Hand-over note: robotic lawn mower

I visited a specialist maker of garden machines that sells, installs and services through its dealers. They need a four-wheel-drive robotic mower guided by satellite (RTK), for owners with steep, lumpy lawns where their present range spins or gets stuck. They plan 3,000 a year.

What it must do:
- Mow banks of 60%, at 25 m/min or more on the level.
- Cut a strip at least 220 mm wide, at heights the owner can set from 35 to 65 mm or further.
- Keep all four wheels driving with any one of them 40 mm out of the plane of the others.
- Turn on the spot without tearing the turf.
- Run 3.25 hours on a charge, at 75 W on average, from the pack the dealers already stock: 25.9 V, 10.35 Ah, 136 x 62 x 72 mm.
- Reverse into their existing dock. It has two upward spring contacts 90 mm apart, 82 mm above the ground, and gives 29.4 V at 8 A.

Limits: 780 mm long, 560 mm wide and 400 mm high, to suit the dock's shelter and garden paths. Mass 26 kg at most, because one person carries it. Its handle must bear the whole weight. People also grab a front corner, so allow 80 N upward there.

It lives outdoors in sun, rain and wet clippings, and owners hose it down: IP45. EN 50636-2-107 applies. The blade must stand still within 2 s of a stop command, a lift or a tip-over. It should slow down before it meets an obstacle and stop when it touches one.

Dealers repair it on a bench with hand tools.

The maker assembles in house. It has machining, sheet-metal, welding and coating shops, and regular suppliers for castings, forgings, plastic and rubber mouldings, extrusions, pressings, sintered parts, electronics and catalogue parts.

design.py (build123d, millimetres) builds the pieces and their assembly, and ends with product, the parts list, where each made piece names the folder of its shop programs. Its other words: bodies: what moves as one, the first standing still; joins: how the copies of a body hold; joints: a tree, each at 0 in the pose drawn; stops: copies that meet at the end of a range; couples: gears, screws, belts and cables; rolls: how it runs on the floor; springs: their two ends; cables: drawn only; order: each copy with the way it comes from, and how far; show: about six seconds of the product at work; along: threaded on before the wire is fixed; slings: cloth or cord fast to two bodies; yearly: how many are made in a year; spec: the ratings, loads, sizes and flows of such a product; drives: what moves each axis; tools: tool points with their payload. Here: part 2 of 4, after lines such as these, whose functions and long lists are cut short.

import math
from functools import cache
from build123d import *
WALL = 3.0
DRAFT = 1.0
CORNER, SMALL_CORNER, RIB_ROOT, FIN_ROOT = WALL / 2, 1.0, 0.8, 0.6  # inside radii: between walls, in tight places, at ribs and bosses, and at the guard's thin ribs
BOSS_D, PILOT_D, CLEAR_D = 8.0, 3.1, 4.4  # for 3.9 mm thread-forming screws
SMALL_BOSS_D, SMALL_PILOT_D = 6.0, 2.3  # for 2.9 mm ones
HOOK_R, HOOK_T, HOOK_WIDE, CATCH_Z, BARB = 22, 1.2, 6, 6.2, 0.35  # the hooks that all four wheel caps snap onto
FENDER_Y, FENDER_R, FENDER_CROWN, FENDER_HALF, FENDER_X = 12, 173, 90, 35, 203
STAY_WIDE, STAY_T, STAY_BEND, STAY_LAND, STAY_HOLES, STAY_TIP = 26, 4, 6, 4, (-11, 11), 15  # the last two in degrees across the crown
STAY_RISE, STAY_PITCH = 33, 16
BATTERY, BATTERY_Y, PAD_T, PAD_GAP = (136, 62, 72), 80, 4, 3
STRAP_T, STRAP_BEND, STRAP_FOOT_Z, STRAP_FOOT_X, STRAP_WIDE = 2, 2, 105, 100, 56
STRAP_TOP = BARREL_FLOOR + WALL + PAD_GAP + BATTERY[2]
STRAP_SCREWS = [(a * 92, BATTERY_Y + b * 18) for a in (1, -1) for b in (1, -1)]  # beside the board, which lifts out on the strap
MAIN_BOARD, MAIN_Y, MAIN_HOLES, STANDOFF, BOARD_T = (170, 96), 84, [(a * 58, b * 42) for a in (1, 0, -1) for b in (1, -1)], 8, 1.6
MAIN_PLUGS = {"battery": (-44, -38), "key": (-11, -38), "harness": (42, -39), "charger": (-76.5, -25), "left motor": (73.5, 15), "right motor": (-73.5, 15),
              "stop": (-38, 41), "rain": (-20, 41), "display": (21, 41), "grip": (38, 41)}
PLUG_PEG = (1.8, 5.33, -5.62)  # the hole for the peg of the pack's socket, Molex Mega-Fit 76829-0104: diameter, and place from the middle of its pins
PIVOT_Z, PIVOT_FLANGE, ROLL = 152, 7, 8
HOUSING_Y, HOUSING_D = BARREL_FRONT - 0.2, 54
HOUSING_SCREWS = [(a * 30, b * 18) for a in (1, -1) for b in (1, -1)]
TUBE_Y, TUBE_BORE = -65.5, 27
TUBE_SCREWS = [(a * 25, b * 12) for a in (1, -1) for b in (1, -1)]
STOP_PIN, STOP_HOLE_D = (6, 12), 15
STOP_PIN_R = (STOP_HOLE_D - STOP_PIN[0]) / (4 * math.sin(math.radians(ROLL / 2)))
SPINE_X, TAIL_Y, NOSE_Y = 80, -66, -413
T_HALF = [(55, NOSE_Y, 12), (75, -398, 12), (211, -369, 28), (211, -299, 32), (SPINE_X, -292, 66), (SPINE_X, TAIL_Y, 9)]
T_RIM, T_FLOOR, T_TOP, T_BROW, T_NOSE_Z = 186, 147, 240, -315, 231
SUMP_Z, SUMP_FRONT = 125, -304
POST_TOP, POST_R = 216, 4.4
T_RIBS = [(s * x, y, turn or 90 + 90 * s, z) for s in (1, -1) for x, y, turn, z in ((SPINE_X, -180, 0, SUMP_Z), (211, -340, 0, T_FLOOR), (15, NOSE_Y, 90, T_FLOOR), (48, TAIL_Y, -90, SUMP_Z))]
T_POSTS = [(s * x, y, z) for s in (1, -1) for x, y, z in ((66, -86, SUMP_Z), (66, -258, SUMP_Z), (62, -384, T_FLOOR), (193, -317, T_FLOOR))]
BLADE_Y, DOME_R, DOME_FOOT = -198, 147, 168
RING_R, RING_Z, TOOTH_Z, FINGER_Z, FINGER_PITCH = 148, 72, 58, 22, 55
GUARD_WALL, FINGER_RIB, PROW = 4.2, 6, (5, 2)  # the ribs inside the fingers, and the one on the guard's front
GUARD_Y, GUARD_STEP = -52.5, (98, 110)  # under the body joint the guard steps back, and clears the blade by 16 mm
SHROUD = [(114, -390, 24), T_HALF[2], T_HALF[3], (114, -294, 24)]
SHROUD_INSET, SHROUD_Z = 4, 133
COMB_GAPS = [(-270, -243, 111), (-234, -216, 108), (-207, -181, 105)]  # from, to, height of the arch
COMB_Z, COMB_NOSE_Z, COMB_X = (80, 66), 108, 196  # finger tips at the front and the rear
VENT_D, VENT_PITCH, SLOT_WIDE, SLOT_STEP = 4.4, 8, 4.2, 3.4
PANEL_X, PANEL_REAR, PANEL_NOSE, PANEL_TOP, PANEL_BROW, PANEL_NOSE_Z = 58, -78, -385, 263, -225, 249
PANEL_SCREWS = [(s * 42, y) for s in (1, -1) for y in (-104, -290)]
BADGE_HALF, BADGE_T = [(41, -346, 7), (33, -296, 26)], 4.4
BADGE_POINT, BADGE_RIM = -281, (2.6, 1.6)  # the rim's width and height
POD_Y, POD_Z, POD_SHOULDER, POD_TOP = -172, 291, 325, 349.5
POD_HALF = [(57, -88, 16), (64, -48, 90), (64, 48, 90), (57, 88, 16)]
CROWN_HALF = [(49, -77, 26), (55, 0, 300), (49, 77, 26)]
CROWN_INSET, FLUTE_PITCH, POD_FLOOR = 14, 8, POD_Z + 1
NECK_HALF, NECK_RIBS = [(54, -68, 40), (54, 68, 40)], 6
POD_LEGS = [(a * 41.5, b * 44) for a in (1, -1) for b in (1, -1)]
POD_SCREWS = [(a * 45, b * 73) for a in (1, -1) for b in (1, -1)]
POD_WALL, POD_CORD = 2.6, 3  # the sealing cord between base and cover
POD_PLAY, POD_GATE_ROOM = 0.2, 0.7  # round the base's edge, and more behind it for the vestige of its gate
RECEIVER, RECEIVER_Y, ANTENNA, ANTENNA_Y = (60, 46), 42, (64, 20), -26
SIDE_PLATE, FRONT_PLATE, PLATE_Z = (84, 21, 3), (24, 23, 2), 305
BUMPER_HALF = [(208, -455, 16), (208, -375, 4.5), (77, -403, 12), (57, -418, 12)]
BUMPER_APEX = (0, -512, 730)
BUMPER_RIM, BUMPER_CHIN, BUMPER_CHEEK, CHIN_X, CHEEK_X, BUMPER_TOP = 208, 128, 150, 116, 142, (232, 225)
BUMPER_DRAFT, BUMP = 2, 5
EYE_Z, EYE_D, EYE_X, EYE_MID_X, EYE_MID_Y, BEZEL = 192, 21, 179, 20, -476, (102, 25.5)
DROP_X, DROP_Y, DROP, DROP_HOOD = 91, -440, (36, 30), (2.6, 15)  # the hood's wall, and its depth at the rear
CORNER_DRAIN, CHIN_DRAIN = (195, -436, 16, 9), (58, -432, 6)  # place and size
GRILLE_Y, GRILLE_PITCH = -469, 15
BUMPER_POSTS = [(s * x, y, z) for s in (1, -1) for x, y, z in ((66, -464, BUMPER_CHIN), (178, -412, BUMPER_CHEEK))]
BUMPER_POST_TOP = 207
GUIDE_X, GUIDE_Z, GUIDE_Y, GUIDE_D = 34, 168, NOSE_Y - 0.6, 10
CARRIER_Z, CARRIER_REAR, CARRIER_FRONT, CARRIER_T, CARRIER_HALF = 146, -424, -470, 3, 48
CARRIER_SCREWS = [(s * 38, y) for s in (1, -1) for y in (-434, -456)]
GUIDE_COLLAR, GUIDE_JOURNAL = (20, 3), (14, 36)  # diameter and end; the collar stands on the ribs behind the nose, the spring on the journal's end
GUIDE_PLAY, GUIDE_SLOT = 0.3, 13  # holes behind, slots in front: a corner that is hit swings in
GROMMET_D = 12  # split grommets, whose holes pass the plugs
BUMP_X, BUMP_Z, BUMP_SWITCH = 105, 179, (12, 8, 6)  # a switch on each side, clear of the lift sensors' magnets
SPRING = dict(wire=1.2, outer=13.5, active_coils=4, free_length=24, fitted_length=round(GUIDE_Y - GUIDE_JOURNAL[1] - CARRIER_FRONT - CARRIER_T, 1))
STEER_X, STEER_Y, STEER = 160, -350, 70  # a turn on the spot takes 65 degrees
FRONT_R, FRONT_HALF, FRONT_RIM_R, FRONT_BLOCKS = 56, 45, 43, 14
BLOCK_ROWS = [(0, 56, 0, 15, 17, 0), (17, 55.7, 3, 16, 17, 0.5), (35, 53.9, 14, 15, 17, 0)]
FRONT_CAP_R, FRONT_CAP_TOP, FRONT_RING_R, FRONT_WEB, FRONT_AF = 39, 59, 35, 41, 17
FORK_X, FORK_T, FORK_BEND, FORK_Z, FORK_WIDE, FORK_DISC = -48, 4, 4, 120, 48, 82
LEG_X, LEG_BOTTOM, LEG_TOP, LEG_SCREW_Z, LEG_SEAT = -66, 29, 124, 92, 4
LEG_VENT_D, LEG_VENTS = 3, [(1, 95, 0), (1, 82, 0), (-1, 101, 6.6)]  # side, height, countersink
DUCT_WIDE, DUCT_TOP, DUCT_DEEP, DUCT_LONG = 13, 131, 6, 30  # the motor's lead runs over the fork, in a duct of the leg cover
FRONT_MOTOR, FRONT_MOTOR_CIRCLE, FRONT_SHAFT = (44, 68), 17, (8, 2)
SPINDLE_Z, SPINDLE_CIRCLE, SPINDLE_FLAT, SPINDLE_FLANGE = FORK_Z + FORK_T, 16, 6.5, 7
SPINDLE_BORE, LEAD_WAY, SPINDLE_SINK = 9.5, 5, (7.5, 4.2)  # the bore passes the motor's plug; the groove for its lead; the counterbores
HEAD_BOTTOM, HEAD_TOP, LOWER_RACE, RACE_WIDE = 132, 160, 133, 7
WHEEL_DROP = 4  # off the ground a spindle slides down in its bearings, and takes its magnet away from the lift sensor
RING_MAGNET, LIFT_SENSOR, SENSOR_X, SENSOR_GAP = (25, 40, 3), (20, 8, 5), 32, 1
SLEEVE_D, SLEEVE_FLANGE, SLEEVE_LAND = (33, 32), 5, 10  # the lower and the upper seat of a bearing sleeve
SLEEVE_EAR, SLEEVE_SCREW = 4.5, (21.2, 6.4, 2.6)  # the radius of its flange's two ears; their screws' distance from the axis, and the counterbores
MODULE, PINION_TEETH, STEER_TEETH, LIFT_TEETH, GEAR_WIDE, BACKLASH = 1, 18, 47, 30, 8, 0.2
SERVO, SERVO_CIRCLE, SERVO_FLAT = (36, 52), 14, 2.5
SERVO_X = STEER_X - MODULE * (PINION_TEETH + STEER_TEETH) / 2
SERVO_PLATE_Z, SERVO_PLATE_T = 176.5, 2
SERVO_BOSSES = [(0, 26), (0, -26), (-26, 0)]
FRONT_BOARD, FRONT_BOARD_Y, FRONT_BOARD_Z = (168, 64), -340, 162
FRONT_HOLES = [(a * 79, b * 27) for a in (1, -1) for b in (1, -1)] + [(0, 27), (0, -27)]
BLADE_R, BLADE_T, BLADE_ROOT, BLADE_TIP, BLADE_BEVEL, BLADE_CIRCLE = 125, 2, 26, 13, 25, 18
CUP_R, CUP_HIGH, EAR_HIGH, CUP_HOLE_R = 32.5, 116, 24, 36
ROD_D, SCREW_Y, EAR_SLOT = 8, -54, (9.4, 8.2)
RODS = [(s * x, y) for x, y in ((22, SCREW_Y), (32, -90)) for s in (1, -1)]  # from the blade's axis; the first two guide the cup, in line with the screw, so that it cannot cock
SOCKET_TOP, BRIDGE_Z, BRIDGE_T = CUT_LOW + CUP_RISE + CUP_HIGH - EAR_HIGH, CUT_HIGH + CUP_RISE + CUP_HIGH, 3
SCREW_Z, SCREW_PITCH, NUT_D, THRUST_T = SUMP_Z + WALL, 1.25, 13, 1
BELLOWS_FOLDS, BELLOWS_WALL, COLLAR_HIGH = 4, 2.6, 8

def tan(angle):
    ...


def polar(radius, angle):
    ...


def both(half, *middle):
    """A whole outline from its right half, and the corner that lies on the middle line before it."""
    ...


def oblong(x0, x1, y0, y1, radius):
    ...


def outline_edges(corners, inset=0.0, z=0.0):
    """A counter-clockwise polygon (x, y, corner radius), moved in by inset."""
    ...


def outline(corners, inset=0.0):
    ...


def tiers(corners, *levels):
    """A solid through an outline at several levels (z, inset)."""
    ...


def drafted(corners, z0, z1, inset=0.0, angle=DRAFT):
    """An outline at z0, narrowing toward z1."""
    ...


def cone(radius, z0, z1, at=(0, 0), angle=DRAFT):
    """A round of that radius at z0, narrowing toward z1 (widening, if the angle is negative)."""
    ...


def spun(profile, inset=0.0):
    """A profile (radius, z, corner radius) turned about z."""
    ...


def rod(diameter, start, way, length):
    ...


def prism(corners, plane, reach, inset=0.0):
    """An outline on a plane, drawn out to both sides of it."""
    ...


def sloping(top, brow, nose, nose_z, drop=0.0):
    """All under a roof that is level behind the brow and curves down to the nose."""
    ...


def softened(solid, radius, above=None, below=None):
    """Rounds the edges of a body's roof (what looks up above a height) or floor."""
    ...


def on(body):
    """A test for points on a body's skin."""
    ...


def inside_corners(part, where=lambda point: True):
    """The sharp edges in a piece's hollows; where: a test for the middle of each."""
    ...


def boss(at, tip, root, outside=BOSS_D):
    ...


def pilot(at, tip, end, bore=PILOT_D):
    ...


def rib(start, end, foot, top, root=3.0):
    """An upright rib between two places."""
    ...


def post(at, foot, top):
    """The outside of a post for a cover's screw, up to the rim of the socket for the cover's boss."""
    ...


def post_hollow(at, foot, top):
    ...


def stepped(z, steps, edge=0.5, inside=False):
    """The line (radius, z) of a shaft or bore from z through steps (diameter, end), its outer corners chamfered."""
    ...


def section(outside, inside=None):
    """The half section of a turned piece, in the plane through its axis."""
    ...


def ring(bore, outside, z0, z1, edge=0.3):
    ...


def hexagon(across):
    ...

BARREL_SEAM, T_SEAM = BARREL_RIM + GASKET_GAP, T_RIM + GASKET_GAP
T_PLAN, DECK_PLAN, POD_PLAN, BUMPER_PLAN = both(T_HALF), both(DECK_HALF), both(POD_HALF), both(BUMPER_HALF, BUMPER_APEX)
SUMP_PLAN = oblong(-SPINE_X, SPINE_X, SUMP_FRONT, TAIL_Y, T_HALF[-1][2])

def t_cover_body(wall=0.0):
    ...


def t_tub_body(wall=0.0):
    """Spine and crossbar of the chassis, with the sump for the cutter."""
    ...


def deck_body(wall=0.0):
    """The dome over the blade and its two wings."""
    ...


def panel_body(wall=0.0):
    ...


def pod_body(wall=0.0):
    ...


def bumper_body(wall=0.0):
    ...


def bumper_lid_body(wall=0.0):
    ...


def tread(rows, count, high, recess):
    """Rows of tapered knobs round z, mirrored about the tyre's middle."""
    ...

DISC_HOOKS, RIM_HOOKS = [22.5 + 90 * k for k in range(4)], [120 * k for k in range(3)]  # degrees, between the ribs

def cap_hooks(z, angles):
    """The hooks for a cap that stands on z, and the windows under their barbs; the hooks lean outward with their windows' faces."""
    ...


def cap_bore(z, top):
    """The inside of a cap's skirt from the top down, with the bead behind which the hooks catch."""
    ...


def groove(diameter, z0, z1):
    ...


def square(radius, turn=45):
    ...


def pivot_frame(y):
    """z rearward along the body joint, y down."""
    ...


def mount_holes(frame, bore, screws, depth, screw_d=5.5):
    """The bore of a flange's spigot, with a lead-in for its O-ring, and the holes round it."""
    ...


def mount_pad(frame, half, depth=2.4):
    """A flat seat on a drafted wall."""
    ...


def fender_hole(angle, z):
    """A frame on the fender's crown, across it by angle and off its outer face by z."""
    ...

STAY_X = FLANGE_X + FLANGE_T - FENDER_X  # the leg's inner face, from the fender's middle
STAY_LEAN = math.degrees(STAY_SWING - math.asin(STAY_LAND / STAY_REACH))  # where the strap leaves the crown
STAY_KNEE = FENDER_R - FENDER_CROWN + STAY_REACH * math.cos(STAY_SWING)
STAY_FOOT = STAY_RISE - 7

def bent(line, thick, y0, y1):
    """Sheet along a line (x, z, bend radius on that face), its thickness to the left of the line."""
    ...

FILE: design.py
def make_fender_stay():
    centre = FENDER_R - FENDER_CROWN
    with BuildPart() as stay:
        with BuildSketch(Plane.XZ):
            with BuildLine():
                for off in (0, STAY_T):
                    knee = (STAY_X + STAY_T - off, STAY_KNEE)
                    lean, tip = (Vector(0, centre) + Vector(polar(FENDER_CROWN + off, a)) for a in (90 + STAY_LEAN, 90 - STAY_TIP))
                    Line((knee[0], STAY_FOOT), knee)
                    land = lean - Vector(polar(STAY_LAND, STAY_LEAN))
                    RadiusArc(knee, land, STAY_BEND + off)
                    Line(land, lean)
                    RadiusArc(lean, tip, FENDER_CROWN + off)
                Line((STAY_X, STAY_FOOT), (STAY_X + STAY_T, STAY_FOOT))
                Line(tip, Vector(0, centre) + Vector(polar(FENDER_CROWN, 90 - STAY_TIP)))
            make_face()
        extrude(amount=STAY_WIDE / 2, both=True)
        fillet([e for e in stay.edges().filter_by(GeomType.LINE) if abs(e.length - STAY_T) < 0.01 and e.center().X > 0], 7)
        add([fender_hole(a, -1) * rod(3, (0, 0, 0), (0, 0, 1), STAY_T + 2) for a in STAY_HOLES], mode=Mode.SUBTRACT)
        add([rod(4.5, (STAY_X - 1, s * STAY_PITCH / 2, STAY_RISE), (1, 0, 0), STAY_T + 2) for s in (1, -1)], mode=Mode.SUBTRACT)
    return stay.part


STRAP_LEG_X = BATTERY[0] / 2 + 2.2
STRAP_DECK = oblong(-64, 64, MAIN_Y - BATTERY_Y - 49, MAIN_Y - BATTERY_Y + 49, 4)


def make_battery_strap():
    low, x, r = STRAP_FOOT_Z, STRAP_LEG_X, STRAP_BEND
    with BuildPart() as strap:
        add(bent([(-STRAP_FOOT_X, low), (-x, low, r + STRAP_T), (-x, STRAP_TOP, r), (x, STRAP_TOP, r), (x, low, r + STRAP_T), (STRAP_FOOT_X, low)], STRAP_T, -STRAP_WIDE / 2, STRAP_WIDE / 2))
        add(drafted(STRAP_DECK, STRAP_TOP, STRAP_TOP + STRAP_T, angle=0))
        with Locations(*[(x, y - BATTERY_Y) for x, y in STRAP_SCREWS]):
            Hole(CLEAR_D / 2)
        with Locations(*[(x, y + MAIN_Y - BATTERY_Y) for x, y in MAIN_HOLES]):
            Hole(2.1)
    return strap.part


def plate(corners, thick, holes=()):
    """A flat piece with holes (diameter, place)."""
    with BuildPart() as flat:
        with BuildSketch():
            add(Face(outline(corners)))
            for diameter, at in holes:
                with Locations(at):
                    Circle(diameter / 2, mode=Mode.SUBTRACT)
        extrude(amount=thick)
    return flat.part


def centred(size, radius):
    return oblong(-size[0] / 2, size[0] / 2, -size[1] / 2, size[1] / 2, radius)


def make_battery_pad():
    return plate(centred((BATTERY[0] - 6, BATTERY[1] - 4), 4), PAD_T)


def make_main_board():
    (x, y), (peg, u, v) = MAIN_PLUGS["battery"], PLUG_PEG
    return plate(centred(MAIN_BOARD, 3), BOARD_T, [(3.2, at) for at in MAIN_HOLES] + [(peg, (x + u, y + v))])


def make_front_board():
    return plate(centred(FRONT_BOARD, 3), BOARD_T, [(3.2, at) for at in FRONT_HOLES])


CONTACT_OUT = stepped(-5, [(20, 0), (6, 16)], 0.8)
CONTACT_RELIEF = (4.6, 0, 2.5)


def make_charging_contact():
    with BuildPart() as contact:
        revolve(section(CONTACT_OUT), Axis.Z)
        add(groove(*CONTACT_RELIEF), mode=Mode.SUBTRACT)
    return contact.part


# ---------------------------------------------------------------- body joint
SEAL_WIDE, PIVOT_SPAN = 5, 26
RACE_1 = SEAL_WIDE - PIVOT_FLANGE + 0.5  # along the housing, from the tub's face
RACE_2 = RACE_1 + PIVOT_SPAN
HOUSING_OUT = stepped(-PIVOT_FLANGE, [(82, 0), (HOUSING_D - 0.4, RACE_2 + RACE_WIDE)])
HOUSING_IN = stepped(-PIVOT_FLANGE, [(46.99, RACE_1 + RACE_WIDE), (44, RACE_2), (46.99, RACE_2 + RACE_WIDE)], 0.3, True)  # bearings 6807, pressed in lightly
HOUSING_GROOVE = (HOUSING_D - 3.2, 0.6, 3.3)
TUBE_SHIFT = HOUSING_Y - TUBE_Y
CIRCLIP_Z = TUBE_SHIFT + RACE_2 + RACE_WIDE
TUBE_OUT = stepped(0, [(74, PIVOT_FLANGE), (38, TUBE_SHIFT + RACE_1), (34.98, CIRCLIP_Z + 5)])  # it slides into the bearings, between its shoulder and a circlip
TUBE_RECESS = (36, 1.5)  # for a 2 mm O-ring against the chassis
TUBE_IN = stepped(0, [TUBE_RECESS, (TUBE_BORE, CIRCLIP_Z + 5)], 0.3, True)
TUBE_GROOVE = (33, CIRCLIP_Z, CIRCLIP_Z + 1.6)  # DIN 471


def make_pivot_housing():
    with BuildPart() as housing:
        revolve(section(HOUSING_OUT, HOUSING_IN), Axis.Z)
        add(groove(*HOUSING_GROOVE), mode=Mode.SUBTRACT)
        with Locations(*HOUSING_SCREWS):
            Hole(2.5)
        add(rod(STOP_HOLE_D, (0, STOP_PIN_R, -PIVOT_FLANGE), (0, 0, 1), PIVOT_FLANGE - 1.5), mode=Mode.SUBTRACT)
    return housing.part


def make_pivot_tube():
    with BuildPart() as tube:
        revolve(section(TUBE_OUT, TUBE_IN), Axis.Z)
        add(groove(*TUBE_GROOVE), mode=Mode.SUBTRACT)
        with Locations(*TUBE_SCREWS):
            Hole(2.5)
        with Locations((0, STOP_PIN_R)):
            Hole(STOP_PIN[0] / 2)
    return tube.part


# ---------------------------------------------------------------- front body
NOSE_FRAMES = [Pos(s * GUIDE_X, GUIDE_Y, GUIDE_Z) * Rot(90, 0, 0) for s in (1, -1)]
TAIL_FRAME, TAIL_PAD = pivot_frame(TUBE_Y), (36, 22)
HEADS = [(s * STEER_X, STEER_Y) for s in (1, -1)]
SLEEVE_SEATS = [(x + way * SLEEVE_SCREW[0], y) for x, y in HEADS for way in (1, -1)]
SERVO_SEATS = [(s * (SERVO_X + x), STEER_Y + y) for s in (1, -1) for x, y in SERVO_BOSSES]
BOARD_SEATS = [(x, FRONT_BOARD_Y + y) for x, y in FRONT_HOLES]
ROD_SEATS = [(x, BLADE_Y + y) for x, y in RODS]
NOSE_GLAND, NOSE_PAD = Pos(0, NOSE_Y, GUIDE_Z) * Rot(90, 0, 0), GUIDE_COLLAR[0] / 2 + 1
GEAR_HUB, GEAR_BOSS = 1, (24, 10)  # under the steering gear's teeth, and over them
STEER_GEAR_Z = HEAD_TOP + WHEEL_DROP + GEAR_HUB
SENSOR_Z = STEER_GEAR_Z + GEAR_WIDE + RING_MAGNET[2] + SENSOR_GAP


def wall_frame(start, end, x, side):
    """A frame on a slanted wall at x, on one side of the middle; y points to the rear, square to the wall."""
    slope = (end[1] - start[1]) / (end[0] - start[0])
    return Pos(side * x, start[1] + (x - start[0]) * slope) * Rot(0, 0, side * math.degrees(math.atan(slope)))


BUMP_FRAMES = [wall_frame(T_HALF[1], T_HALF[2], BUMP_X, s) * Pos(0, WALL + 0.6 + BUMP_SWITCH[1] / 2) for s in (1, -1)]
BUMP_SEATS = [tuple(frame.position)[:2] for frame in BUMP_FRAMES]
SWITCH_SEATS = [(at, BUMP_Z - BUMP_SWITCH[2] / 2) for at in BUMP_SEATS] + [((s * (STEER_X + SENSOR_X), STEER_Y), SENSOR_Z) for s in (1, -1)]


def nose_holes():
    return [frame * rod(d, (0, 0, 2), (0, 0, -1), 7) for frame, d in [(f, 5.5) for f in NOSE_FRAMES] + [(NOSE_GLAND, GROMMET_D)]]


@cache
def guard_body(wall=0.0):
    """All within the wall round the blade."""
    lean, top, (low, high) = tan(-0.5 if wall else 0.5), DOME_FOOT + 7, (z - 0.3 * wall for z in GUARD_STEP)
    radius, tail, back = RING_R - wall, TAIL_Y - 1.3 - wall, GUARD_Y - wall
    side = prism([(-400, FINGER_Z), (back - (low - FINGER_Z) * lean, FINGER_Z), (back, low), (tail - (top - high) * lean, high), (tail, top), (-400, top)], Plane.YZ, 200)
    head = [(radius, top), (0, top)] if wall else [(radius, DOME_FOOT - 1), (radius - 3, DOME_FOOT + 3.5), (0, DOME_FOOT + 3.5)]
    return Pos(0, BLADE_Y) * spun([(0, FINGER_Z), (radius - (DOME_FOOT - FINGER_Z) * lean, FINGER_Z), *head]) & side


FINGERS = [k * FINGER_PITCH for k in range(-2, 3)]


def guard_ring():
    """The wall round the blade: short teeth in front and at the sides, long fingers behind."""
    def finger(half, tip):
        return [(-half, tip, 2), (half, tip, 2), (half + 1, RING_Z + 1), (-half - 1, RING_Z + 1)]

    teeth = [Pos(0, BLADE_Y) * Rot(0, 0, 7.5 * k) * Pos(0, -RING_R) * prism(finger(6, TOOTH_Z), Plane.XZ, 10) for k in range(-15, 16)]
    fingers = [Pos(x, TAIL_Y - 20) * prism(finger(9, FINGER_Z), Plane.XZ, 36) for x in FINGERS]
    gaps = drafted(oblong(-200, 200, -400, 0, 0), 0, RING_Z, angle=0).cut(*fingers, *teeth)
    return guard_body().cut(guard_body(GUARD_WALL)).cut(gaps)


def guard_ribs():
    """One rib on the guard's front, and two inside each finger, up to the step or to the dome between its slots."""
    ribs, tip = [rib((0, BLADE_Y - RING_R + 2), (0, BLADE_Y - RING_R - PROW[1]), T_FLOOR + 1, RING_Z + 1, PROW[0])], FINGER_Z + 3
    for x in FINGERS:
        face, top = (RING_R + 0.6 if x else GUARD_Y - BLADE_Y) - GUARD_WALL + 0.2, SUMP_Z if abs(x) < SPINE_X else T_RIM - 2.5
        line = [(face + 0.7, tip), (face + 1.2, tip), (face + 1.2, top - 16), (face - 3.5, top), (face - FINGER_RIB - (top - RING_Z) * tan(0.6), top), (face - FINGER_RIB, RING_Z)]
        fin = prism(line, Plane.XZ, 3) & drafted(oblong(BLADE_R, RING_R, -0.6, 0.6, 0), tip, top, 0, -0.5)
        for side in (1, -1):
            placed = Pos(0, BLADE_Y) * Rot(0, 0, math.degrees(math.acos(x / (RING_R - 2.7))) + side * SLOT_STEP / 2) * fin
            ribs.append(placed & guard_body(1) if abs(x) < SPINE_X else placed)
    return ribs


def head_shrouds():
    """The skirt under each end of the crossbar, round the steering head."""
    plans = [[(s * x, y, r) for x, y, r in SHROUD[::s]] for s in (1, -1)]
    return [drafted(plan, T_FLOOR + 1, SHROUD_Z, SHROUD_INSET).cut(drafted(plan, T_FLOOR + 1, SHROUD_Z, SHROUD_INSET + 2.6, -DRAFT)) for plan in plans]


def comb_skirts():
    """The toothed skirt under each wing."""
    wall = drafted(DECK_PLAN, T_FLOOR, FINGER_Z, 0, 0.5).cut(drafted(DECK_PLAN, T_FLOOR, FINGER_Z, WALL * 1.2, -0.5))
    (front, rear), y0, y1 = COMB_Z, COMB_GAPS[0][0] - 21, -150
    tip = lambda y: front + (rear - front) * (y - y0) / (y1 - y0)
    arches = [corner for a, b, z in COMB_GAPS for corner in ((a, tip(a), 1.5), (a + 1, z, (b - a) * 0.42), (b - 1, z, (b - a) * 0.42), (b, tip(b), 1.5))]
    side = prism([(-320, COMB_NOSE_Z), (y0 - 1, COMB_NOSE_Z, 2), (y0, front, 1.5), *arches, (y1, rear), (y1, T_FLOOR + 1), (-320, T_FLOOR + 1)], Plane.YZ, 250)
    return (wall & side).cut(prism([(-COMB_X - 8, 0), (COMB_X + 8, 0), (COMB_X, T_FLOOR + 1), (-COMB_X, T_FLOOR + 1)], Plane.XZ, 400))


def deck_vents():
    """Holes in the dome and the wings, and slots round the dome, through which the deck is hosed clean."""
    tub, vents = Face(outline(T_PLAN)), []
    free = lambda x, y, gap: tub.distance_to((x, y, 0)) > gap and y < TAIL_Y - 12
    for row in range(7):
        radius = DOME_R - 15 - row * VENT_PITCH
        step = math.degrees(VENT_PITCH / radius)
        places = [polar(radius, step * k) for k in range(-20, 21)]
        vents += [cone(VENT_D / 2, T_RIM - 4, T_RIM + 1, (s * x, BLADE_Y + y), -1) for x, y in places if free(x, BLADE_Y + y, 4.5) for s in (1, -1)]
    for row in range(5):
        for k in range(13 - 2 * row):
            x, y = 215 - 8 * row - 0.04 * (k - 7 + row / 2) ** 2, -283 + VENT_PITCH * (k + row / 2)
            vents += [cone(VENT_D / 2 - 0.06 * (k + 2 * row), T_FLOOR + 5, DOME_FOOT, (s * x, y), -1) for s in (1, -1)]
    slot = drafted(oblong(DOME_R - 10.5, DOME_R - 0.6, -SLOT_WIDE / 2, SLOT_WIDE / 2, 0), T_RIM + 1, DOME_FOOT + 2.5, 0, 1)
    for angle in (SLOT_STEP * k for k in range(-14, 17)):
        x, y = polar(DOME_R - 5, angle)
        vents += [Pos(0, BLADE_Y) * Rot(0, 0, a) * slot for a in (angle, 180 - angle) if free(x, BLADE_Y + y, 7)]
    return vents


def head_bore(at):
    """The two seats of a steering head's sleeve."""
    (low, high), foot, upper = (d / 2 for d in SLEEVE_D), HEAD_BOTTOM + SLEEVE_FLANGE, HEAD_TOP - SLEEVE_LAND
    line = [(low + 0.4, foot), (low, foot + 0.5), (low, foot + SLEEVE_LAND), (high + 0.25, upper - 0.5), (high, upper), (high, HEAD_TOP)]
    return Pos(at) * spun([(0, foot), *line, (0, HEAD_TOP)])


def chassis_ribs():
    """Webs from the body joint's seat to the side walls, ribs beside the bumper's pins, and ribs from each steering head and switch boss to the walls."""
    floor, top, ribs = T_FLOOR + WALL - 1, T_RIM - 3, []
    for s in (1, -1):
        knee = (s * 67, TAIL_Y - 46)
        ribs += [rib(end, knee, SUMP_Z + WALL - 1, top, 3.2) for end in ((s * 32, TAIL_Y), (s * SPINE_X, knee[1]))] + [cone(2, SUMP_Z + WALL - 1, top, knee, 0.55)]
        ribs += [rib((s * (GUIDE_X + x), NOSE_Y), (s * (GUIDE_X + x), NOSE_Y + 17), floor, top, 2.8) for x in (8.5, -8.5)]
        ribs += [rib((s * STEER_X, STEER_Y), (s * (STEER_X + x), STEER_Y + y), floor, HEAD_TOP - 0.5, 2.6) for x, y in ((0, -32), (0, 56), (52, 0))]
    ribs += [rib((x, y), (x, y - 12), floor, BUMP_Z - BUMP_SWITCH[2] / 2 - 1, 3.4) for x, y in BUMP_SEATS]
    return [piece & t_tub_body(WALL / 2) for piece in ribs]


def chassis_shell():
    """The walls of deck, tub, guard and skirts, rounded where they meet."""
    wall, under_deck = WALL + 0.2, on(deck_body(WALL))
    crossbar, sump = (softened(drafted(plan, T_RIM, z + wall, wall), CORNER, below=T_RIM) for plan, z in ((T_PLAN, T_FLOOR), (SUMP_PLAN, SUMP_Z)))
    at_guard = lambda point, inset: abs(math.hypot(point.X, point.Y - BLADE_Y) - RING_R + inset) < 0.7
    guard_step = lambda point: RING_Z + 5 < point.Z < SUMP_Z - 5 and point.Y > TAIL_Y - 10 or abs(point.Z - SUMP_Z) < 0.1 and point.Y < TAIL_Y - WALL
    guard_end = lambda point: at_guard(point, GUARD_WALL) and point.Y > BLADE_Y and SUMP_Z + 5 < point.Z < DOME_FOOT - 5 and abs(point.X) > SPINE_X - 2
    with BuildPart() as shell:
        add([deck_body(), drafted(T_PLAN, T_RIM, T_FLOOR, -0.02, -0.6)])
        add(deck_body(WALL), mode=Mode.SUBTRACT)
        add([t_tub_body(), guard_ring(), comb_skirts()])
        add(head_shrouds())
        add(crossbar.fuse(sump).clean(), mode=Mode.SUBTRACT)
        # Guard and shrouds under the crossbar; guard and dome at the spine; under the deck, round the guard and round the wings
        fillet(inside_corners(shell.part, lambda point: abs(point.Z - T_FLOOR) < 0.1 and point.Y < SUMP_FRONT - 30), CORNER)
        fillet(inside_corners(shell.part, lambda point: guard_step(point) or guard_end(point) or point.Z > T_RIM - 2 * WALL and under_deck(point)), CORNER)
        fillet(inside_corners(shell.part, lambda point: at_guard(point, 0) and under_deck(point)), CORNER)
        fillet(inside_corners(shell.part, lambda point: abs(point.X) > T_HALF[2][0] + 10 and under_deck(point)), SMALL_CORNER)
    return shell.part

def make_front_chassis():
    floor, sump = T_FLOOR + WALL, SUMP_Z + WALL
    in_guard, in_tub = on(guard_body(GUARD_WALL)), t_tub_body(WALL).is_inside
    at_head = lambda point: min(math.dist((point.X, point.Y), at) for at in HEADS) < SLEEVE_D[0] / 2 + 2 * WALL
    with BuildPart() as chassis:
        add(chassis_shell())
        add(guard_ribs())
        fillet(inside_corners(chassis.part, lambda point: RING_Z + 5 < point.Z < SUMP_Z - 5 and abs(point.X) > SPINE_X and in_guard(point)), FIN_ROOT)
        add([mount_pad(TAIL_FRAME, TAIL_PAD)] + [mount_pad(frame, (NOSE_PAD, NOSE_PAD), 2) for frame in NOSE_FRAMES])
        add(mount_holes(TAIL_FRAME, TUBE_BORE, TUBE_SCREWS, 6) + nose_holes(), mode=Mode.SUBTRACT)
        # Posts, ribs, steering heads, bosses, the pins that locate gasket and cover, and the cutter's opening
        add([post((x, y), z, POST_TOP) for x, y, z in T_POSTS])
        add([cone(SLEEVE_D[0] / 2 + WALL + 0.3, T_FLOOR + 1, z, at) for at in HEADS for z in (HEAD_BOTTOM + SLEEVE_FLANGE, HEAD_TOP)])
        fillet(inside_corners(chassis.part, at_head), CORNER)
        add(chassis_ribs())
        fillet(inside_corners(chassis.part, lambda point: abs(point.X) < SPINE_X and point.Z > sump and in_tub(point)), RIB_ROOT)
        add([boss(at, SERVO_PLATE_Z, floor - 1) for at in SERVO_SEATS] + [boss(at, FRONT_BOARD_Z, floor - 1, SMALL_BOSS_D) for at in BOARD_SEATS])
        add([Pos(x, y) * Rot(0, 0, turn) * drafted(oblong(2, 6.9, -1.7, 1.7, 0), z + WALL - 1, T_RIM, 0, 0.5).fuse(cone(1.1, T_RIM, T_SEAM + 2.4, (5, 0), 3)) for x, y, turn, z in T_RIBS])
        add([boss(at, z, floor - 1, SMALL_BOSS_D) for at, z in SWITCH_SEATS])
        add([boss(at, SOCKET_TOP, sump - 1, ROD_D + 5) for at in ROD_SEATS] + [boss((0, BLADE_Y + SCREW_Y), SOCKET_TOP - 4, sump - 1, 11)])
        add(cone(CUP_HOLE_R + WALL, SUMP_Z + 1, SUMP_Z - COLLAR_HIGH, (0, BLADE_Y), 0.5))
        fillet([edge for edge in inside_corners(chassis.part, lambda point: point.Z < floor + 1) if edge.is_closed], RIB_ROOT)
        # Blind bosses under the floor for the screws of the steering heads' sleeves
        add([boss(at, HEAD_BOTTOM + SLEEVE_FLANGE, T_FLOOR + 1, SMALL_BOSS_D) for at in SLEEVE_SEATS])
        add([pilot(at, HEAD_BOTTOM + SLEEVE_FLANGE, T_FLOOR, SMALL_PILOT_D) for at in SLEEVE_SEATS], mode=Mode.SUBTRACT)
        add([pilot(at, z, z - 11, SMALL_PILOT_D) for at, z in SWITCH_SEATS], mode=Mode.SUBTRACT)
        add([hole for x, y, z in T_POSTS for hole in post_hollow((x, y), z, POST_TOP)] + [head_bore(at) for at in HEADS], mode=Mode.SUBTRACT)
        add([pilot(at, SERVO_PLATE_Z, floor) for at in SERVO_SEATS] + [pilot(at, FRONT_BOARD_Z, floor + 1, SMALL_PILOT_D) for at in BOARD_SEATS], mode=Mode.SUBTRACT)
        add([cone(ROD_D / 2 + 0.03, sump, SOCKET_TOP, at, -0.5) for at in ROD_SEATS] + [cone(2.25, SUMP_Z, sump, at, 0) for at in ROD_SEATS], mode=Mode.SUBTRACT)
        add([cone(3.1, SCREW_Z, SOCKET_TOP, (0, BLADE_Y + SCREW_Y), -0.5), cone(CUP_HOLE_R, sump + 1, SUMP_Z - COLLAR_HIGH, (0, BLADE_Y), -1)], mode=Mode.SUBTRACT)
        add(deck_vents(), mode=Mode.SUBTRACT)
    return chassis.part


POD_LEAD = (0, POD_Y + 23)


def make_t_cover():
    top = lambda lift: sloping(T_TOP, T_BROW, NOSE_Y, T_NOSE_Z, -lift)
    with BuildPart() as cover:
        add(t_cover_body())
        # The seam round the top panel, with a notch at each end
        seam = drafted(T_PLAN, T_NOSE_Z - 5, T_TOP + 2, 6.4, -3).cut(drafted(T_PLAN, T_NOSE_Z - 5, T_TOP + 2, 7.4, 3))
        add([seam.cut(top(-0.6))] + [drafted(oblong(s * 203.5 - 1.8, s * 203.5 + 1.8, -344, -336, 0.8), T_TOP - 1.6, T_TOP + 2, 0, -5) for s in (1, -1)], mode=Mode.SUBTRACT)
        add(t_cover_body(WALL), mode=Mode.SUBTRACT)
        add([boss((x, y), POST_TOP, T_TOP) & top(-WALL / 2) for x, y, _ in T_POSTS])
        add([pilot((x, y), POST_TOP, T_TOP) & top(-WALL - 0.5) for x, y, _ in T_POSTS], mode=Mode.SUBTRACT)
        add([cone(d / 2, T_TOP - WALL, T_TOP, at, 0) for d, at in [(CLEAR_D, at) for at in PANEL_SCREWS] + [(GROMMET_D, POD_LEAD)]], mode=Mode.SUBTRACT)
    return cover.part


def make_spine_panel():
    roof = lambda drop: sloping(PANEL_TOP, PANEL_BROW, PANEL_NOSE, PANEL_NOSE_Z, drop)
    with BuildPart() as panel:
        add(panel_body())
        add([panel_body(WALL), sloping(T_TOP, T_BROW, NOSE_Y, T_NOSE_Z)], mode=Mode.SUBTRACT)
        add([boss(at, T_TOP, PANEL_TOP) & roof(WALL / 2) for at in PANEL_SCREWS])
        add([pilot(at, T_TOP, PANEL_TOP) & roof(WALL + 0.5) for at in PANEL_SCREWS], mode=Mode.SUBTRACT)
        add([cone(d / 2, PANEL_TOP - WALL, PANEL_TOP, at, 0) for d, at in [(CLEAR_D, (x, POD_Y + y)) for x, y in POD_LEGS] + [(14, POD_LEAD)]], mode=Mode.SUBTRACT)
    return panel.part


def make_badge():
    roof = lambda lift: sloping(PANEL_TOP, PANEL_BROW, PANEL_NOSE, PANEL_NOSE_Z, -lift)
    half = BADGE_HALF + [(0, BADGE_POINT, 20)]
    plan = half + [(-x, y, r) for x, y, r in BADGE_HALF[::-1]]
    with BuildPart() as badge:
        for inset, high, edge in ((-1.6, BADGE_RIM[1], 0.6), (BADGE_RIM[0] - 1.6, BADGE_T, 1.2)):
            add(softened((drafted(plan, PANEL_NOSE_Z + 3, PANEL_TOP + 6, inset, 12) & roof(high)).solid(), edge, above=PANEL_NOSE_Z + 3))
        add(roof(0), mode=Mode.SUBTRACT)
    return badge.part


# ---------------------------------------------------------------- receiver pod
NECK_PLAN = both(NECK_HALF, (0, NECK_HALF[0][1] - 2, 60))[:3] + [(0, NECK_HALF[1][1] + 2, 60)] + both(NECK_HALF)[2:]


def neck_room():
    return drafted(NECK_PLAN, POD_FLOOR, PANEL_TOP, 2.9)


def make_pod_neck():
    step = (POD_FLOOR - PANEL_TOP) / NECK_RIBS
    levels = [(PANEL_TOP + step * (k + part), inset) for k in range(NECK_RIBS) for part, inset in ((0, 1.5), (0.25, 0), (0.75, 0))]
    with BuildPart() as neck:
        add(tiers(NECK_PLAN, *levels, (POD_FLOOR, 1.5)))
        add(neck_room(), mode=Mode.SUBTRACT)
    return neck.part


RECEIVER_HOLES = [(a * (RECEIVER[0] / 2 - 4), RECEIVER_Y + b * (RECEIVER[1] / 2 - 4)) for a in (1, -1) for b in (1, -1)]
RECEIVER_Z = POD_FLOOR + WALL + 9
CORD_Z = POD_FLOOR + WALL + POD_CORD / 2
CORD_GAP = [POD_WALL + (CORD_Z - POD_Z) * tan(2) + k * 0.8 * POD_CORD for k in (0, 1)]  # from the pod's outline to the cover's wall and to the base's rim


def make_pod_base():
    top, (*sides, (x, rear, radius)) = POD_FLOOR + WALL, POD_HALF
    with BuildPart() as base:
        add(drafted(both([*sides, (x, rear - POD_GATE_ROOM, radius)]), POD_FLOOR, top, POD_WALL + POD_PLAY, 2))
        # The rim for the sealing cord, legs, and seats for the receiver and the antenna
        add(drafted(POD_PLAN, top - 1, top + 5, CORD_GAP[1] - 0.04).cut(drafted(POD_PLAN, top - 1, top + 5, CORD_GAP[1] + 2, -1)))
        add([boss(at, PANEL_TOP, POD_FLOOR + 1) for at in POD_LEGS] + [boss(at, RECEIVER_Z, top - 1, SMALL_BOSS_D) for at in RECEIVER_HOLES])
        add(cone(ANTENNA[0] / 2 + 2.2, top - 1, top + 4, (0, ANTENNA_Y)).cut(cone(ANTENNA[0] / 2 + 0.2, top, top + 5, (0, ANTENNA_Y), -1)))
        add([cone(2.4, top, PANEL_TOP + 17, at) for at in POD_LEGS] + [pilot(at, PANEL_TOP, PANEL_TOP + 15) for at in POD_LEGS] + [pilot(at, RECEIVER_Z, top - 0.5, SMALL_PILOT_D) for at in RECEIVER_HOLES], mode=Mode.SUBTRACT)
        add([cone(d / 2, POD_FLOOR, top, at, 0) for d, at in [(3.3, at) for at in POD_SCREWS] + [(GROMMET_D, (0, POD_LEAD[1] - POD_Y))]], mode=Mode.SUBTRACT)
    return base.part


def make_pod_cover():
    crown_plan = both(CROWN_HALF)
    with BuildPart() as cover:
        add(pod_body())
        fillet(inside_corners(cover.part), POD_WALL / 2)
        add(drafted(crown_plan, POD_TOP - 1, POD_TOP + 1, CROWN_INSET + 2, 25))
        # Flutes round the crown
        skin = tiers(crown_plan, (POD_SHOULDER + 3, 0), (POD_TOP - 4.5, 0)).cut(tiers(crown_plan, (POD_SHOULDER + 3, 2.9), (POD_TOP - 4.5, CROWN_INSET - 2.6)))
        flute = drafted(oblong(-0.7, 0.7, -1, CROWN_INSET, 0), POD_SHOULDER, POD_TOP, 0, -1)
        stations = [(edge, (k + 0.5) / count) for edge in outline_edges(crown_plan) for count in [round(edge.length / FLUTE_PITCH)] for k in range(count)]
        add([skin & Plane(edge @ t, x_dir=edge % t, z_dir=(0, 0, 1)) * flute for edge, t in stations], mode=Mode.SUBTRACT)
        add(softened(pod_body(POD_WALL), POD_WALL / 2, above=POD_TOP - 2 * POD_WALL), mode=Mode.SUBTRACT)
        add([boss(at, POD_FLOOR + WALL, POD_SHOULDER - 1.5, SMALL_BOSS_D) for at in POD_SCREWS])
        add([pilot(at, POD_FLOOR + WALL, POD_SHOULDER - 12, SMALL_PILOT_D) for at in POD_SCREWS], mode=Mode.SUBTRACT)
    return cover.part


def make_side_plate():
    return plate(centred(SIDE_PLATE, 3), SIDE_PLATE[2])


def make_front_plate():
    return plate(centred(FRONT_PLATE, 3), FRONT_PLATE[2])


# ---------------------------------------------------------------- bumper
FACE_R = BUMPER_APEX[2]
FACE_CENTRE = BUMPER_APEX[1] + FACE_R / math.cos(math.atan2(BUMPER_HALF[0][1] - BUMPER_APEX[1], BUMPER_HALF[0][0]))
EYE_TURN = math.degrees(math.asin(EYE_X / FACE_R))
EYE_FRAMES = [Pos(0, FACE_CENTRE, EYE_Z) * Rot(0, 0, s * EYE_TURN) * Pos(0, 1 - FACE_R) * Rot(90, 0, 0) for s in (1, -1)]
BEZEL_FRAME = Pos(0, EYE_MID_Y, EYE_Z) * Rot(90, 0, 0)
REAR_PORTS = [(s * GUIDE_X, GUIDE_COLLAR[0] + 3) for s in (1, -1)] + [(0, GROMMET_D + 5)]
BUMP_MAGNETS = [wall_frame(BUMPER_HALF[2], BUMPER_HALF[1], BUMP_X + 1, s) * Pos(0, -WALL - (BUMPER_RIM - BUMP_Z) * tan(BUMPER_DRAFT), BUMP_Z) * Rot(90 - BUMPER_DRAFT, 0, 0) for s in (1, -1)]


def bezel_body(inset, z0, z1=14):
    """The sensors' recess, along z toward the front."""
    return tiers(centred(BEZEL, BEZEL[1] / 2 - 0.3), (z0, inset + (9 - z0) * tan(DRAFT)), (z1, inset + (9 - z1) * tan(DRAFT)))


def rear_ports():
    return [rod(d, (x, BUMPER_HALF[3][1] - 6, GUIDE_Z), (0, 1, 0), 10) for x, d in REAR_PORTS]


def drop_wedge(sink=0.0):
    """All above the sloping mouth of a drop sensor's hood, from the middle of its window."""
    reach = DROP[1] / 2 + DROP_HOOD[0]
    return prism([(-reach, sink - 1), (reach, sink - DROP_HOOD[1]), (reach, 20), (-reach, 20)], Plane.YZ, 30)


def make_bumper_body(drilled=True):
    floor = BUMPER_CHIN + WALL
    with BuildPart() as bumper:
        add(bumper_body())
        add(bumper_body(WALL), mode=Mode.SUBTRACT)
        fillet(inside_corners(bumper.part), CORNER)
        add([BEZEL_FRAME * bezel_body(-0.05, 1.5), *rear_ports()], mode=Mode.SUBTRACT)
        if drilled:
            add([frame * rod(EYE_D, (0, 0, -5), (0, 0, 1), 10) for frame in EYE_FRAMES], mode=Mode.SUBTRACT)
        add([post((x, y), z, BUMPER_POST_TOP) for x, y, z in BUMPER_POSTS] + [boss(at, CARRIER_Z, floor - 1) for at in CARRIER_SCREWS])
        fillet([edge for edge in inside_corners(bumper.part) if edge.is_closed], RIB_ROOT)
        add([hole for x, y, z in BUMPER_POSTS for hole in post_hollow((x, y), z, BUMPER_POST_TOP)] + [pilot(at, CARRIER_Z, floor) for at in CARRIER_SCREWS], mode=Mode.SUBTRACT)
        # Hoods and windows of the drop sensors, the grille of the grass sensor, and the drains
        hood = drafted(centred(DROP, 4), 0, -DROP_HOOD[1], -DROP_HOOD[0]).cut(drafted(centred(DROP, 4), 0, -DROP_HOOD[1], 0, -DRAFT)) & drop_wedge()
        add([Pos(s * DROP_X, DROP_Y, BUMPER_CHIN) * hood for s in (1, -1)])
        with BuildSketch(Plane.XY.offset(BUMPER_CHIN)):
            with Locations((DROP_X, DROP_Y), (-DROP_X, DROP_Y)):
                RectangleRounded(*DROP, 4)
            with Locations((0, GRILLE_Y)), GridLocations(GRILLE_PITCH, 0, 7, 1):
                RectangleRounded(GRILLE_PITCH - 3, 10, 1)
            with Locations(*[(s * CHIN_DRAIN[0], CHIN_DRAIN[1]) for s in (1, -1)]):
                Circle(CHIN_DRAIN[2] / 2)
        extrude(amount=WALL, mode=Mode.SUBTRACT)
        fillet(inside_corners(bumper.part, lambda point: abs(point.Z - BUMPER_CHIN) < 0.1 and abs(point.X) > DROP_X - DROP[0]), RIB_ROOT)
        with BuildSketch(Plane.XY.offset(BUMPER_CHEEK)):
            with Locations(*[(s * CORNER_DRAIN[0], CORNER_DRAIN[1]) for s in (1, -1)]):
                SlotOverall(*CORNER_DRAIN[2:], rotation=90)
        extrude(amount=WALL, mode=Mode.SUBTRACT)
    return bumper.part


def make_bumper_cover():
    bead = both([(x + 1.5 * (k < 2), y - 1.5 * (k < 1), r) for k, (x, y, r) in enumerate(BUMPER_HALF)], (0, BUMPER_APEX[1] - 1.5, FACE_R))
    with BuildPart() as cover:
        add([bumper_lid_body(), tiers(bead, (BUMPER_RIM, 0.02), (BUMPER_RIM + 1.5, 0.1), (BUMPER_RIM + 3.2, 1.9))])
        add(bumper_lid_body(WALL), mode=Mode.SUBTRACT)
        add([boss((x, y), BUMPER_POST_TOP, 235) & bumper_lid_body(WALL / 2).fuse(cone(6, 200, BUMPER_RIM + 1, (x, y))) for x, y, _ in BUMPER_POSTS])
        add([pilot((x, y), BUMPER_POST_TOP, 235) & bumper_lid_body(WALL).fuse(cone(6, 200, BUMPER_RIM + 1, (x, y))) for x, y, _ in BUMPER_POSTS], mode=Mode.SUBTRACT)
    return cover.part


def make_sensor_bezel():
    with BuildPart() as bezel:
        add(bezel_body(0, -2))
        add(BEZEL_FRAME.inverse() * bumper_body(), mode=Mode.INTERSECT)
        add(bezel_body(1.6, 0), mode=Mode.SUBTRACT)
        fillet(inside_corners(bezel.part), RIB_ROOT)
        with Locations((EYE_MID_X, 0), (-EYE_MID_X, 0)):
            Hole(EYE_D / 2)
    return bezel.part


CARRIER_TOP = GUIDE_Z + 12


def carrier_body(wall=0.0):
    """A tray that widens upward. The clips bear on it above the pins, the springs below them."""
    plan, level = oblong(-CARRIER_HALF, CARRIER_HALF, CARRIER_FRONT, CARRIER_REAR, 4.5), GUIDE_Z - 7 if wall else GUIDE_Z + 7
    return tiers(plan, *[(z, wall + (level - z) * tan(0.6)) for z in (CARRIER_Z + wall, CARRIER_TOP)])


def carrier_holes():
    """Holes for the journals and the lead in the rear wall, slots for the pins' ends in the front one."""
    rear, front = (Plane((0, y, GUIDE_Z), x_dir=(1, 0, 0), z_dir=(0, -1, 0)) for y in (CARRIER_REAR + 1, CARRIER_FRONT + CARRIER_T + 1))
    holes = [rear * rod(d, (x, 0, 0), (0, 0, 1), CARRIER_T + 2) for d, x in [(GUIDE_JOURNAL[0] + GUIDE_PLAY, s * GUIDE_X) for s in (1, -1)] + [(GROMMET_D, 0)]]
    slot = centred((GUIDE_SLOT, GUIDE_D + GUIDE_PLAY), GUIDE_D / 2)
    return holes + [front * Pos(s * GUIDE_X, 0) * drafted(slot, 0, CARRIER_T + 2, angle=0) for s in (1, -1)]


def make_bumper_carrier():
    with BuildPart() as carrier:
        add(carrier_body())
        add([carrier_body(CARRIER_T), *carrier_holes()], mode=Mode.SUBTRACT)
        fillet(inside_corners(carrier.part), CORNER)
        add([cone(CLEAR_D / 2, CARRIER_Z, CARRIER_Z + CARRIER_T, at, 0) for at in CARRIER_SCREWS], mode=Mode.SUBTRACT)
    return carrier.part


CLIP_Z = GUIDE_Y - CARRIER_FRONT
GUIDE_OUT = stepped(0, [GUIDE_COLLAR, (GUIDE_JOURNAL[0] - 0.06, GUIDE_JOURNAL[1]), (GUIDE_D - 0.06, CLIP_Z + 3.5)], 0.4)
LARGE_CLIP, GUIDE_TAP = (8, 16, 1), (5, 11)  # DIN 6799; M5
GUIDE_GROOVE = (LARGE_CLIP[0], CLIP_Z, CLIP_Z + LARGE_CLIP[2] + 0.05)


def tapped(diameter, depth, z=0.0, way=1):
    """A blind tapped hole, with the run-out and the point of its drill."""
    core = diameter - PITCH[diameter]
    end = depth + 3 * PITCH[diameter]
    return spun([(r, z + way * h) for r, h in [(0, 0), (diameter / 2, 0), (diameter / 2, depth), (core / 2, depth), (core / 2, end), (0, end + 0.3 * core)]])


PITCH = {3: 0.5, 4: 0.7, 5: 0.8, 6: 1.0, 8: 1.25}


def make_bumper_pin():
    with BuildPart() as pin:
        revolve(section(GUIDE_OUT), Axis.Z)
        add([groove(*GUIDE_GROOVE), tapped(*GUIDE_TAP)], mode=Mode.SUBTRACT)
    return pin.part


def make_bumper_spring():
    with BuildPart() as spring:
        add(ring(SPRING["outer"] - 2 * SPRING["wire"], SPRING["outer"], 0, SPRING["fitted_length"], 0))
    return spring.part


# ---------------------------------------------------------------- front wheel units
FRONT_SECTION = [(FRONT_RIM_R + 0.8, -FRONT_HALF), (50, -FRONT_HALF, 5), (FRONT_R - 1, 0, 330), (50, FRONT_HALF, 5), (FRONT_RIM_R, FRONT_HALF)]


def make_front_tyre():
    with BuildPart() as tyre:
        add(spun(FRONT_SECTION))
        add(tread(BLOCK_ROWS, FRONT_BLOCKS, 2.5, 0.7))
        add(spun([(FRONT_R - 9, -60), (70, -60), (70, 60), (FRONT_R - 9, 60), (FRONT_R - 9, FRONT_HALF + 1), (52.5, FRONT_HALF + 1), (FRONT_R + 1.5, 0, 330), (52.5, -FRONT_HALF - 1), (FRONT_R - 9, -FRONT_HALF - 1)]), mode=Mode.SUBTRACT)
    return tyre.part


def rim_body(wall):
    return spun([(0, 1 - FRONT_HALF), (FRONT_RIM_R + 0.8 - wall, 1 - FRONT_HALF), (FRONT_RIM_R - wall, FRONT_WEB + WALL - wall, max(3.5 - wall, CORNER)), (0, FRONT_WEB + WALL - wall)])


def make_front_rim():
    face = FRONT_WEB + WALL
    with BuildPart() as rim:
        add(rim_body(0))
        add(rim_body(WALL), mode=Mode.SUBTRACT)
        add([Rot(0, 0, 30 + 60 * k) * drafted(oblong(10, FRONT_RIM_R - 1.5, -1.1, 1.1, 0), FRONT_WEB + 1, FRONT_WEB - 13) for k in range(6)])
        add(drafted(hexagon(FRONT_AF + 2 * WALL), FRONT_WEB + 1, FRONT_WEB - 17))
        fillet(inside_corners(rim.part), SMALL_CORNER)
        add(drafted(hexagon(FRONT_AF + 0.1), FRONT_WEB, FRONT_WEB - 17, 0, -0.5), mode=Mode.SUBTRACT)
        hooks, windows = cap_hooks(face, RIM_HOOKS)
        add(hooks)
        add(windows, mode=Mode.SUBTRACT)
        Hole(2.25)
    return rim.part


def make_front_cap():
    face, top = FRONT_WEB + WALL, FRONT_CAP_TOP
    with BuildPart() as cap:
        add(spun([(FRONT_RING_R + 0.6, face), (FRONT_CAP_R, face), (FRONT_CAP_R - 0.6, face + 5.5, 3), (23, top - 1, 45), (0, top), (0, top - 2.6), (22.4, top - 3.6, 40), (FRONT_RING_R, face + 4.6)]))
        add(spun([(HOOK_R + 2, face), (HOOK_R + 2.2, top - 3), *cap_bore(face, top - 3)]))
        add(spun([(17.2, top - 2.2), (17.9, top - 2.2), (18.6, top + 1), (16.5, top + 1)]), mode=Mode.SUBTRACT)
    return cap.part


LEG_SCREWS = [(s * 12, LEG_SCREW_Z) for s in (1, -1)]


def make_wheel_fork():
    with BuildPart() as fork:
        add(bent([(FORK_X, FRONT_R), (FORK_X, FORK_Z, FORK_BEND), (0, FORK_Z)], FORK_T, -FORK_WIDE / 2, FORK_WIDE / 2))
        add([rod(FORK_WIDE, (FORK_X, 0, FRONT_R), (-1, 0, 0), FORK_T), rod(FORK_DISC, (0, 0, FORK_Z), (0, 0, 1), FORK_T)])
        across = [(20, (0, FRONT_R))] + [(4.5, (y, FRONT_R + z)) for y, z in square(FRONT_MOTOR_CIRCLE)] + [(4, at) for at in LEG_SCREWS]
        add([rod(d, (FORK_X, *at), (-1, 0, 0), FORK_T) for d, at in across], mode=Mode.SUBTRACT)
        add([rod(d, (*at, FORK_Z), (0, 0, 1), FORK_T) for d, at in [(14, (0, 0))] + [(4, at) for at in square(SPINDLE_CIRCLE)]], mode=Mode.SUBTRACT)
    return fork.part


LEG_DEEP = FORK_X - FORK_T - LEG_X
LEG_PLAN = [(-FORK_WIDE / 2, LEG_BOTTOM + 3, FORK_WIDE / 2 - 0.3), (FORK_WIDE / 2, LEG_BOTTOM + 3, FORK_WIDE / 2 - 0.3), (FORK_WIDE / 2, LEG_TOP, 8), (-FORK_WIDE / 2, LEG_TOP, 8)]


LEG_WALL, DUCT_PLAN = 2.2, oblong(-DUCT_WIDE / 2, DUCT_WIDE / 2, LEG_TOP - 12, DUCT_TOP, 5)
VENT_FRAMES = [Pos(side * (FORK_WIDE / 2 - 0.14), z, 4) * Rot(0, 90 * side, 0) for side, z, _ in LEG_VENTS]


def leg_body(wall):
    return softened(drafted(LEG_PLAN, 0, LEG_DEEP - wall, wall, 2), 6 - wall, above=1).fuse(softened(drafted(DUCT_PLAN, 0, DUCT_DEEP - wall, wall, 2), 4 - wall, above=1))


def make_leg_cover(drilled=True):
    arm = prism([(100, -DUCT_LONG), (SPINDLE_Z + 0.6, -DUCT_LONG), (SPINDLE_Z + 0.25, -6.5), (LEG_TOP - LEG_WALL + 0.1, 0), (100, 0)], Plane.YZ, 10)
    with BuildPart() as cover:
        add(leg_body(0))
        add(leg_body(LEG_WALL), mode=Mode.SUBTRACT)
        add(drafted(DUCT_PLAN, 0, -DUCT_LONG, 0, 0.6).cut(drafted(DUCT_PLAN, 0, -DUCT_LONG, LEG_WALL, -0.6), arm))
        add([cone(6.2, 0, LEG_DEEP - 1, at, -1) for at in LEG_SCREWS])
        add([cone(4.1, LEG_SEAT, LEG_DEEP, at, -1) for at in LEG_SCREWS] + [cone(2.25, 0, LEG_SEAT, at, 0) for at in LEG_SCREWS], mode=Mode.SUBTRACT)
        for frame, (*_, sink) in zip(VENT_FRAMES, LEG_VENTS) if drilled else ():
            mouth = [(LEG_VENT_D / 2, (LEG_VENT_D - sink) / 2), (sink / 2 + 1, 1)] if sink else [(LEG_VENT_D / 2, 1)]
            add(frame * spun([(0, -WALL), (LEG_VENT_D / 2, -WALL), *mouth, (0, 1)]), mode=Mode.SUBTRACT)
    return cover.part


SLEEVE_LONG = HEAD_TOP - HEAD_BOTTOM
SLEEVE_OUT = stepped(0, [(54, SLEEVE_FLANGE), (SLEEVE_D[0] - 0.06, SLEEVE_FLANGE + SLEEVE_LAND), (SLEEVE_D[1] - 0.06, SLEEVE_LONG)])  # it slides into the chassis
SLEEVE_GROOVE = (SLEEVE_D[0] - 3.2, 9.5, 12.2)  # for a 2 mm O-ring
SLEEVE_HALF = SLEEVE_D[0] / 2 + WALL
SLEEVE_PLAN = [(x * SLEEVE_HALF * math.sqrt(2), y * SLEEVE_HALF * math.sqrt(2), r) for x, y, r in ((1, 0, SLEEVE_EAR), (0, 1, SLEEVE_HALF), (-1, 0, SLEEVE_EAR), (0, -1, SLEEVE_HALF))]
SLEEVE_IN = stepped(0, [(27.99, LOWER_RACE + RACE_WIDE - HEAD_BOTTOM), (25, SLEEVE_LONG - RACE_WIDE), (27.99, SLEEVE_LONG)], 0.3, True)  # bearings 6902, pressed in lightly, and the shaft seal between them


def make_head_sleeve():  # turned, then its flange is milled to two ears
    reach, sink, deep = SLEEVE_SCREW
    with BuildPart() as sleeve:
        revolve(section(SLEEVE_OUT, SLEEVE_IN), Axis.Z)
        add(prism(SLEEVE_PLAN, Plane.XY, SLEEVE_LONG + 1), mode=Mode.INTERSECT)
        add(groove(*SLEEVE_GROOVE), mode=Mode.SUBTRACT)
        add([cone(d / 2, z0, z1, (s * reach, 0), 0) for s in (1, -1) for d, z0, z1 in ((sink, 0, deep), (3.3, deep, SLEEVE_FLANGE))], mode=Mode.SUBTRACT)
    return sleeve.part


GEAR_Z = STEER_GEAR_Z - GEAR_HUB - SPINDLE_Z  # along the spindle, from its flange's face
SPINDLE_CLIP = GEAR_Z + GEAR_HUB + GEAR_WIDE + GEAR_BOSS[1]
SPINDLE_OUT = stepped(-2, [(13.9, 0), (42, SPINDLE_FLANGE), (18, LOWER_RACE - SPINDLE_Z), (14.97, SPINDLE_CLIP + 3.5)])  # it slides in its bearings
SPINDLE_IN = stepped(-2, [(SPINDLE_BORE, SPINDLE_CLIP + 3.5)], 0.8, True)
SET_SCREW_Z = GEAR_WIDE + GEAR_BOSS[1] - 3.5
SPINDLE_GROOVE = (14.3, SPINDLE_CLIP, SPINDLE_CLIP + 1.1)  # DIN 471


def flat(offset, z0, z1):
    """What a flat takes off a shaft, on its +x side."""
    return Pos(offset, -10, z0) * Solid.make_box(10, 20, z1 - z0)


def make_steering_spindle():
    with BuildPart() as spindle:
        revolve(section(SPINDLE_OUT, SPINDLE_IN), Axis.Z)
        add([groove(*SPINDLE_GROOVE), flat(SPINDLE_FLAT, GEAR_Z, SPINDLE_CLIP + 4)], mode=Mode.SUBTRACT)
        add(drafted(oblong(0, 25, -LEAD_WAY / 2, LEAD_WAY / 2, 0), -3, LEAD_WAY, angle=0), mode=Mode.SUBTRACT)
        with Locations(*[(*at, SPINDLE_FLANGE) for at in square(SPINDLE_CIRCLE)]):
            CounterBoreHole(2.25, SPINDLE_SINK[0] / 2, SPINDLE_SINK[1], SPINDLE_FLANGE)
    return spindle.part


def toothed(teeth):
    """The face of an involute spur gear of 20 degrees, a tooth on +x."""
    pitch = MODULE * teeth / 2
    base, root, tip = pitch * math.cos(math.radians(20)), pitch - 1.25 * MODULE, pitch + MODULE
    involute = lambda r: math.tan(a := math.acos(min(base / r, 1))) - a
    half = lambda r: math.degrees((math.pi * MODULE - BACKLASH) / (4 * pitch) + involute(pitch) - involute(r))
    radii = [max(base, root), (max(base, root) + tip) / 2, tip]
    edges = []
    for middle in (360 * k / teeth for k in range(teeth)):
        for way in (-1, 1):
            edges.append(Edge.make_three_point_arc(*(polar(r, middle + way * half(r)) for r in radii)))
            if root < base:
                edges.append(Edge.make_line(polar(root, middle + way * half(base)), polar(base, middle + way * half(base))))
        edges.append(Edge.make_line(polar(tip, middle - half(tip)), polar(tip, middle + half(tip))))
        edges.append(Edge.make_line(polar(root, middle + half(root)), polar(root, middle + 360 / teeth - half(root))))
    return Face(Wire(edges))


def gear(teeth, bore, flat_at):
    """A sintered gear on a D-shaped bore."""
    with BuildPart() as wheel:
        extrude(toothed(teeth), GEAR_WIDE, dir=(0, 0, 1))
        add(cone(bore / 2, 0, GEAR_WIDE, angle=0).cut(flat(flat_at, 0, GEAR_WIDE)), mode=Mode.SUBTRACT)
    return wheel.part


def make_steering_gear(drilled=True):  # a set screw on the spindle's flat takes out its play
    bore, top = 15.05, GEAR_WIDE + GEAR_BOSS[1]
    with BuildPart() as wheel:
        extrude(Rot(0, 0, 180) * toothed(STEER_TEETH), GEAR_WIDE, dir=(0, 0, 1))
        add([cone(bore / 2 + 1.9, 0, -GEAR_HUB, angle=0), cone(GEAR_BOSS[0] / 2, GEAR_WIDE, top, angle=0)])
        add(cone(bore / 2, -GEAR_HUB, top, angle=0).cut(flat(SPINDLE_FLAT + 0.05, -GEAR_HUB, top)), mode=Mode.SUBTRACT)
        if drilled:
            add(rod(4, (0, 0, SET_SCREW_Z), (1, 0, 0), GEAR_BOSS[0]), mode=Mode.SUBTRACT)
    return wheel.part


def make_lift_gear():
    return gear(LIFT_TEETH, 6.08, SERVO_FLAT + 0.04)
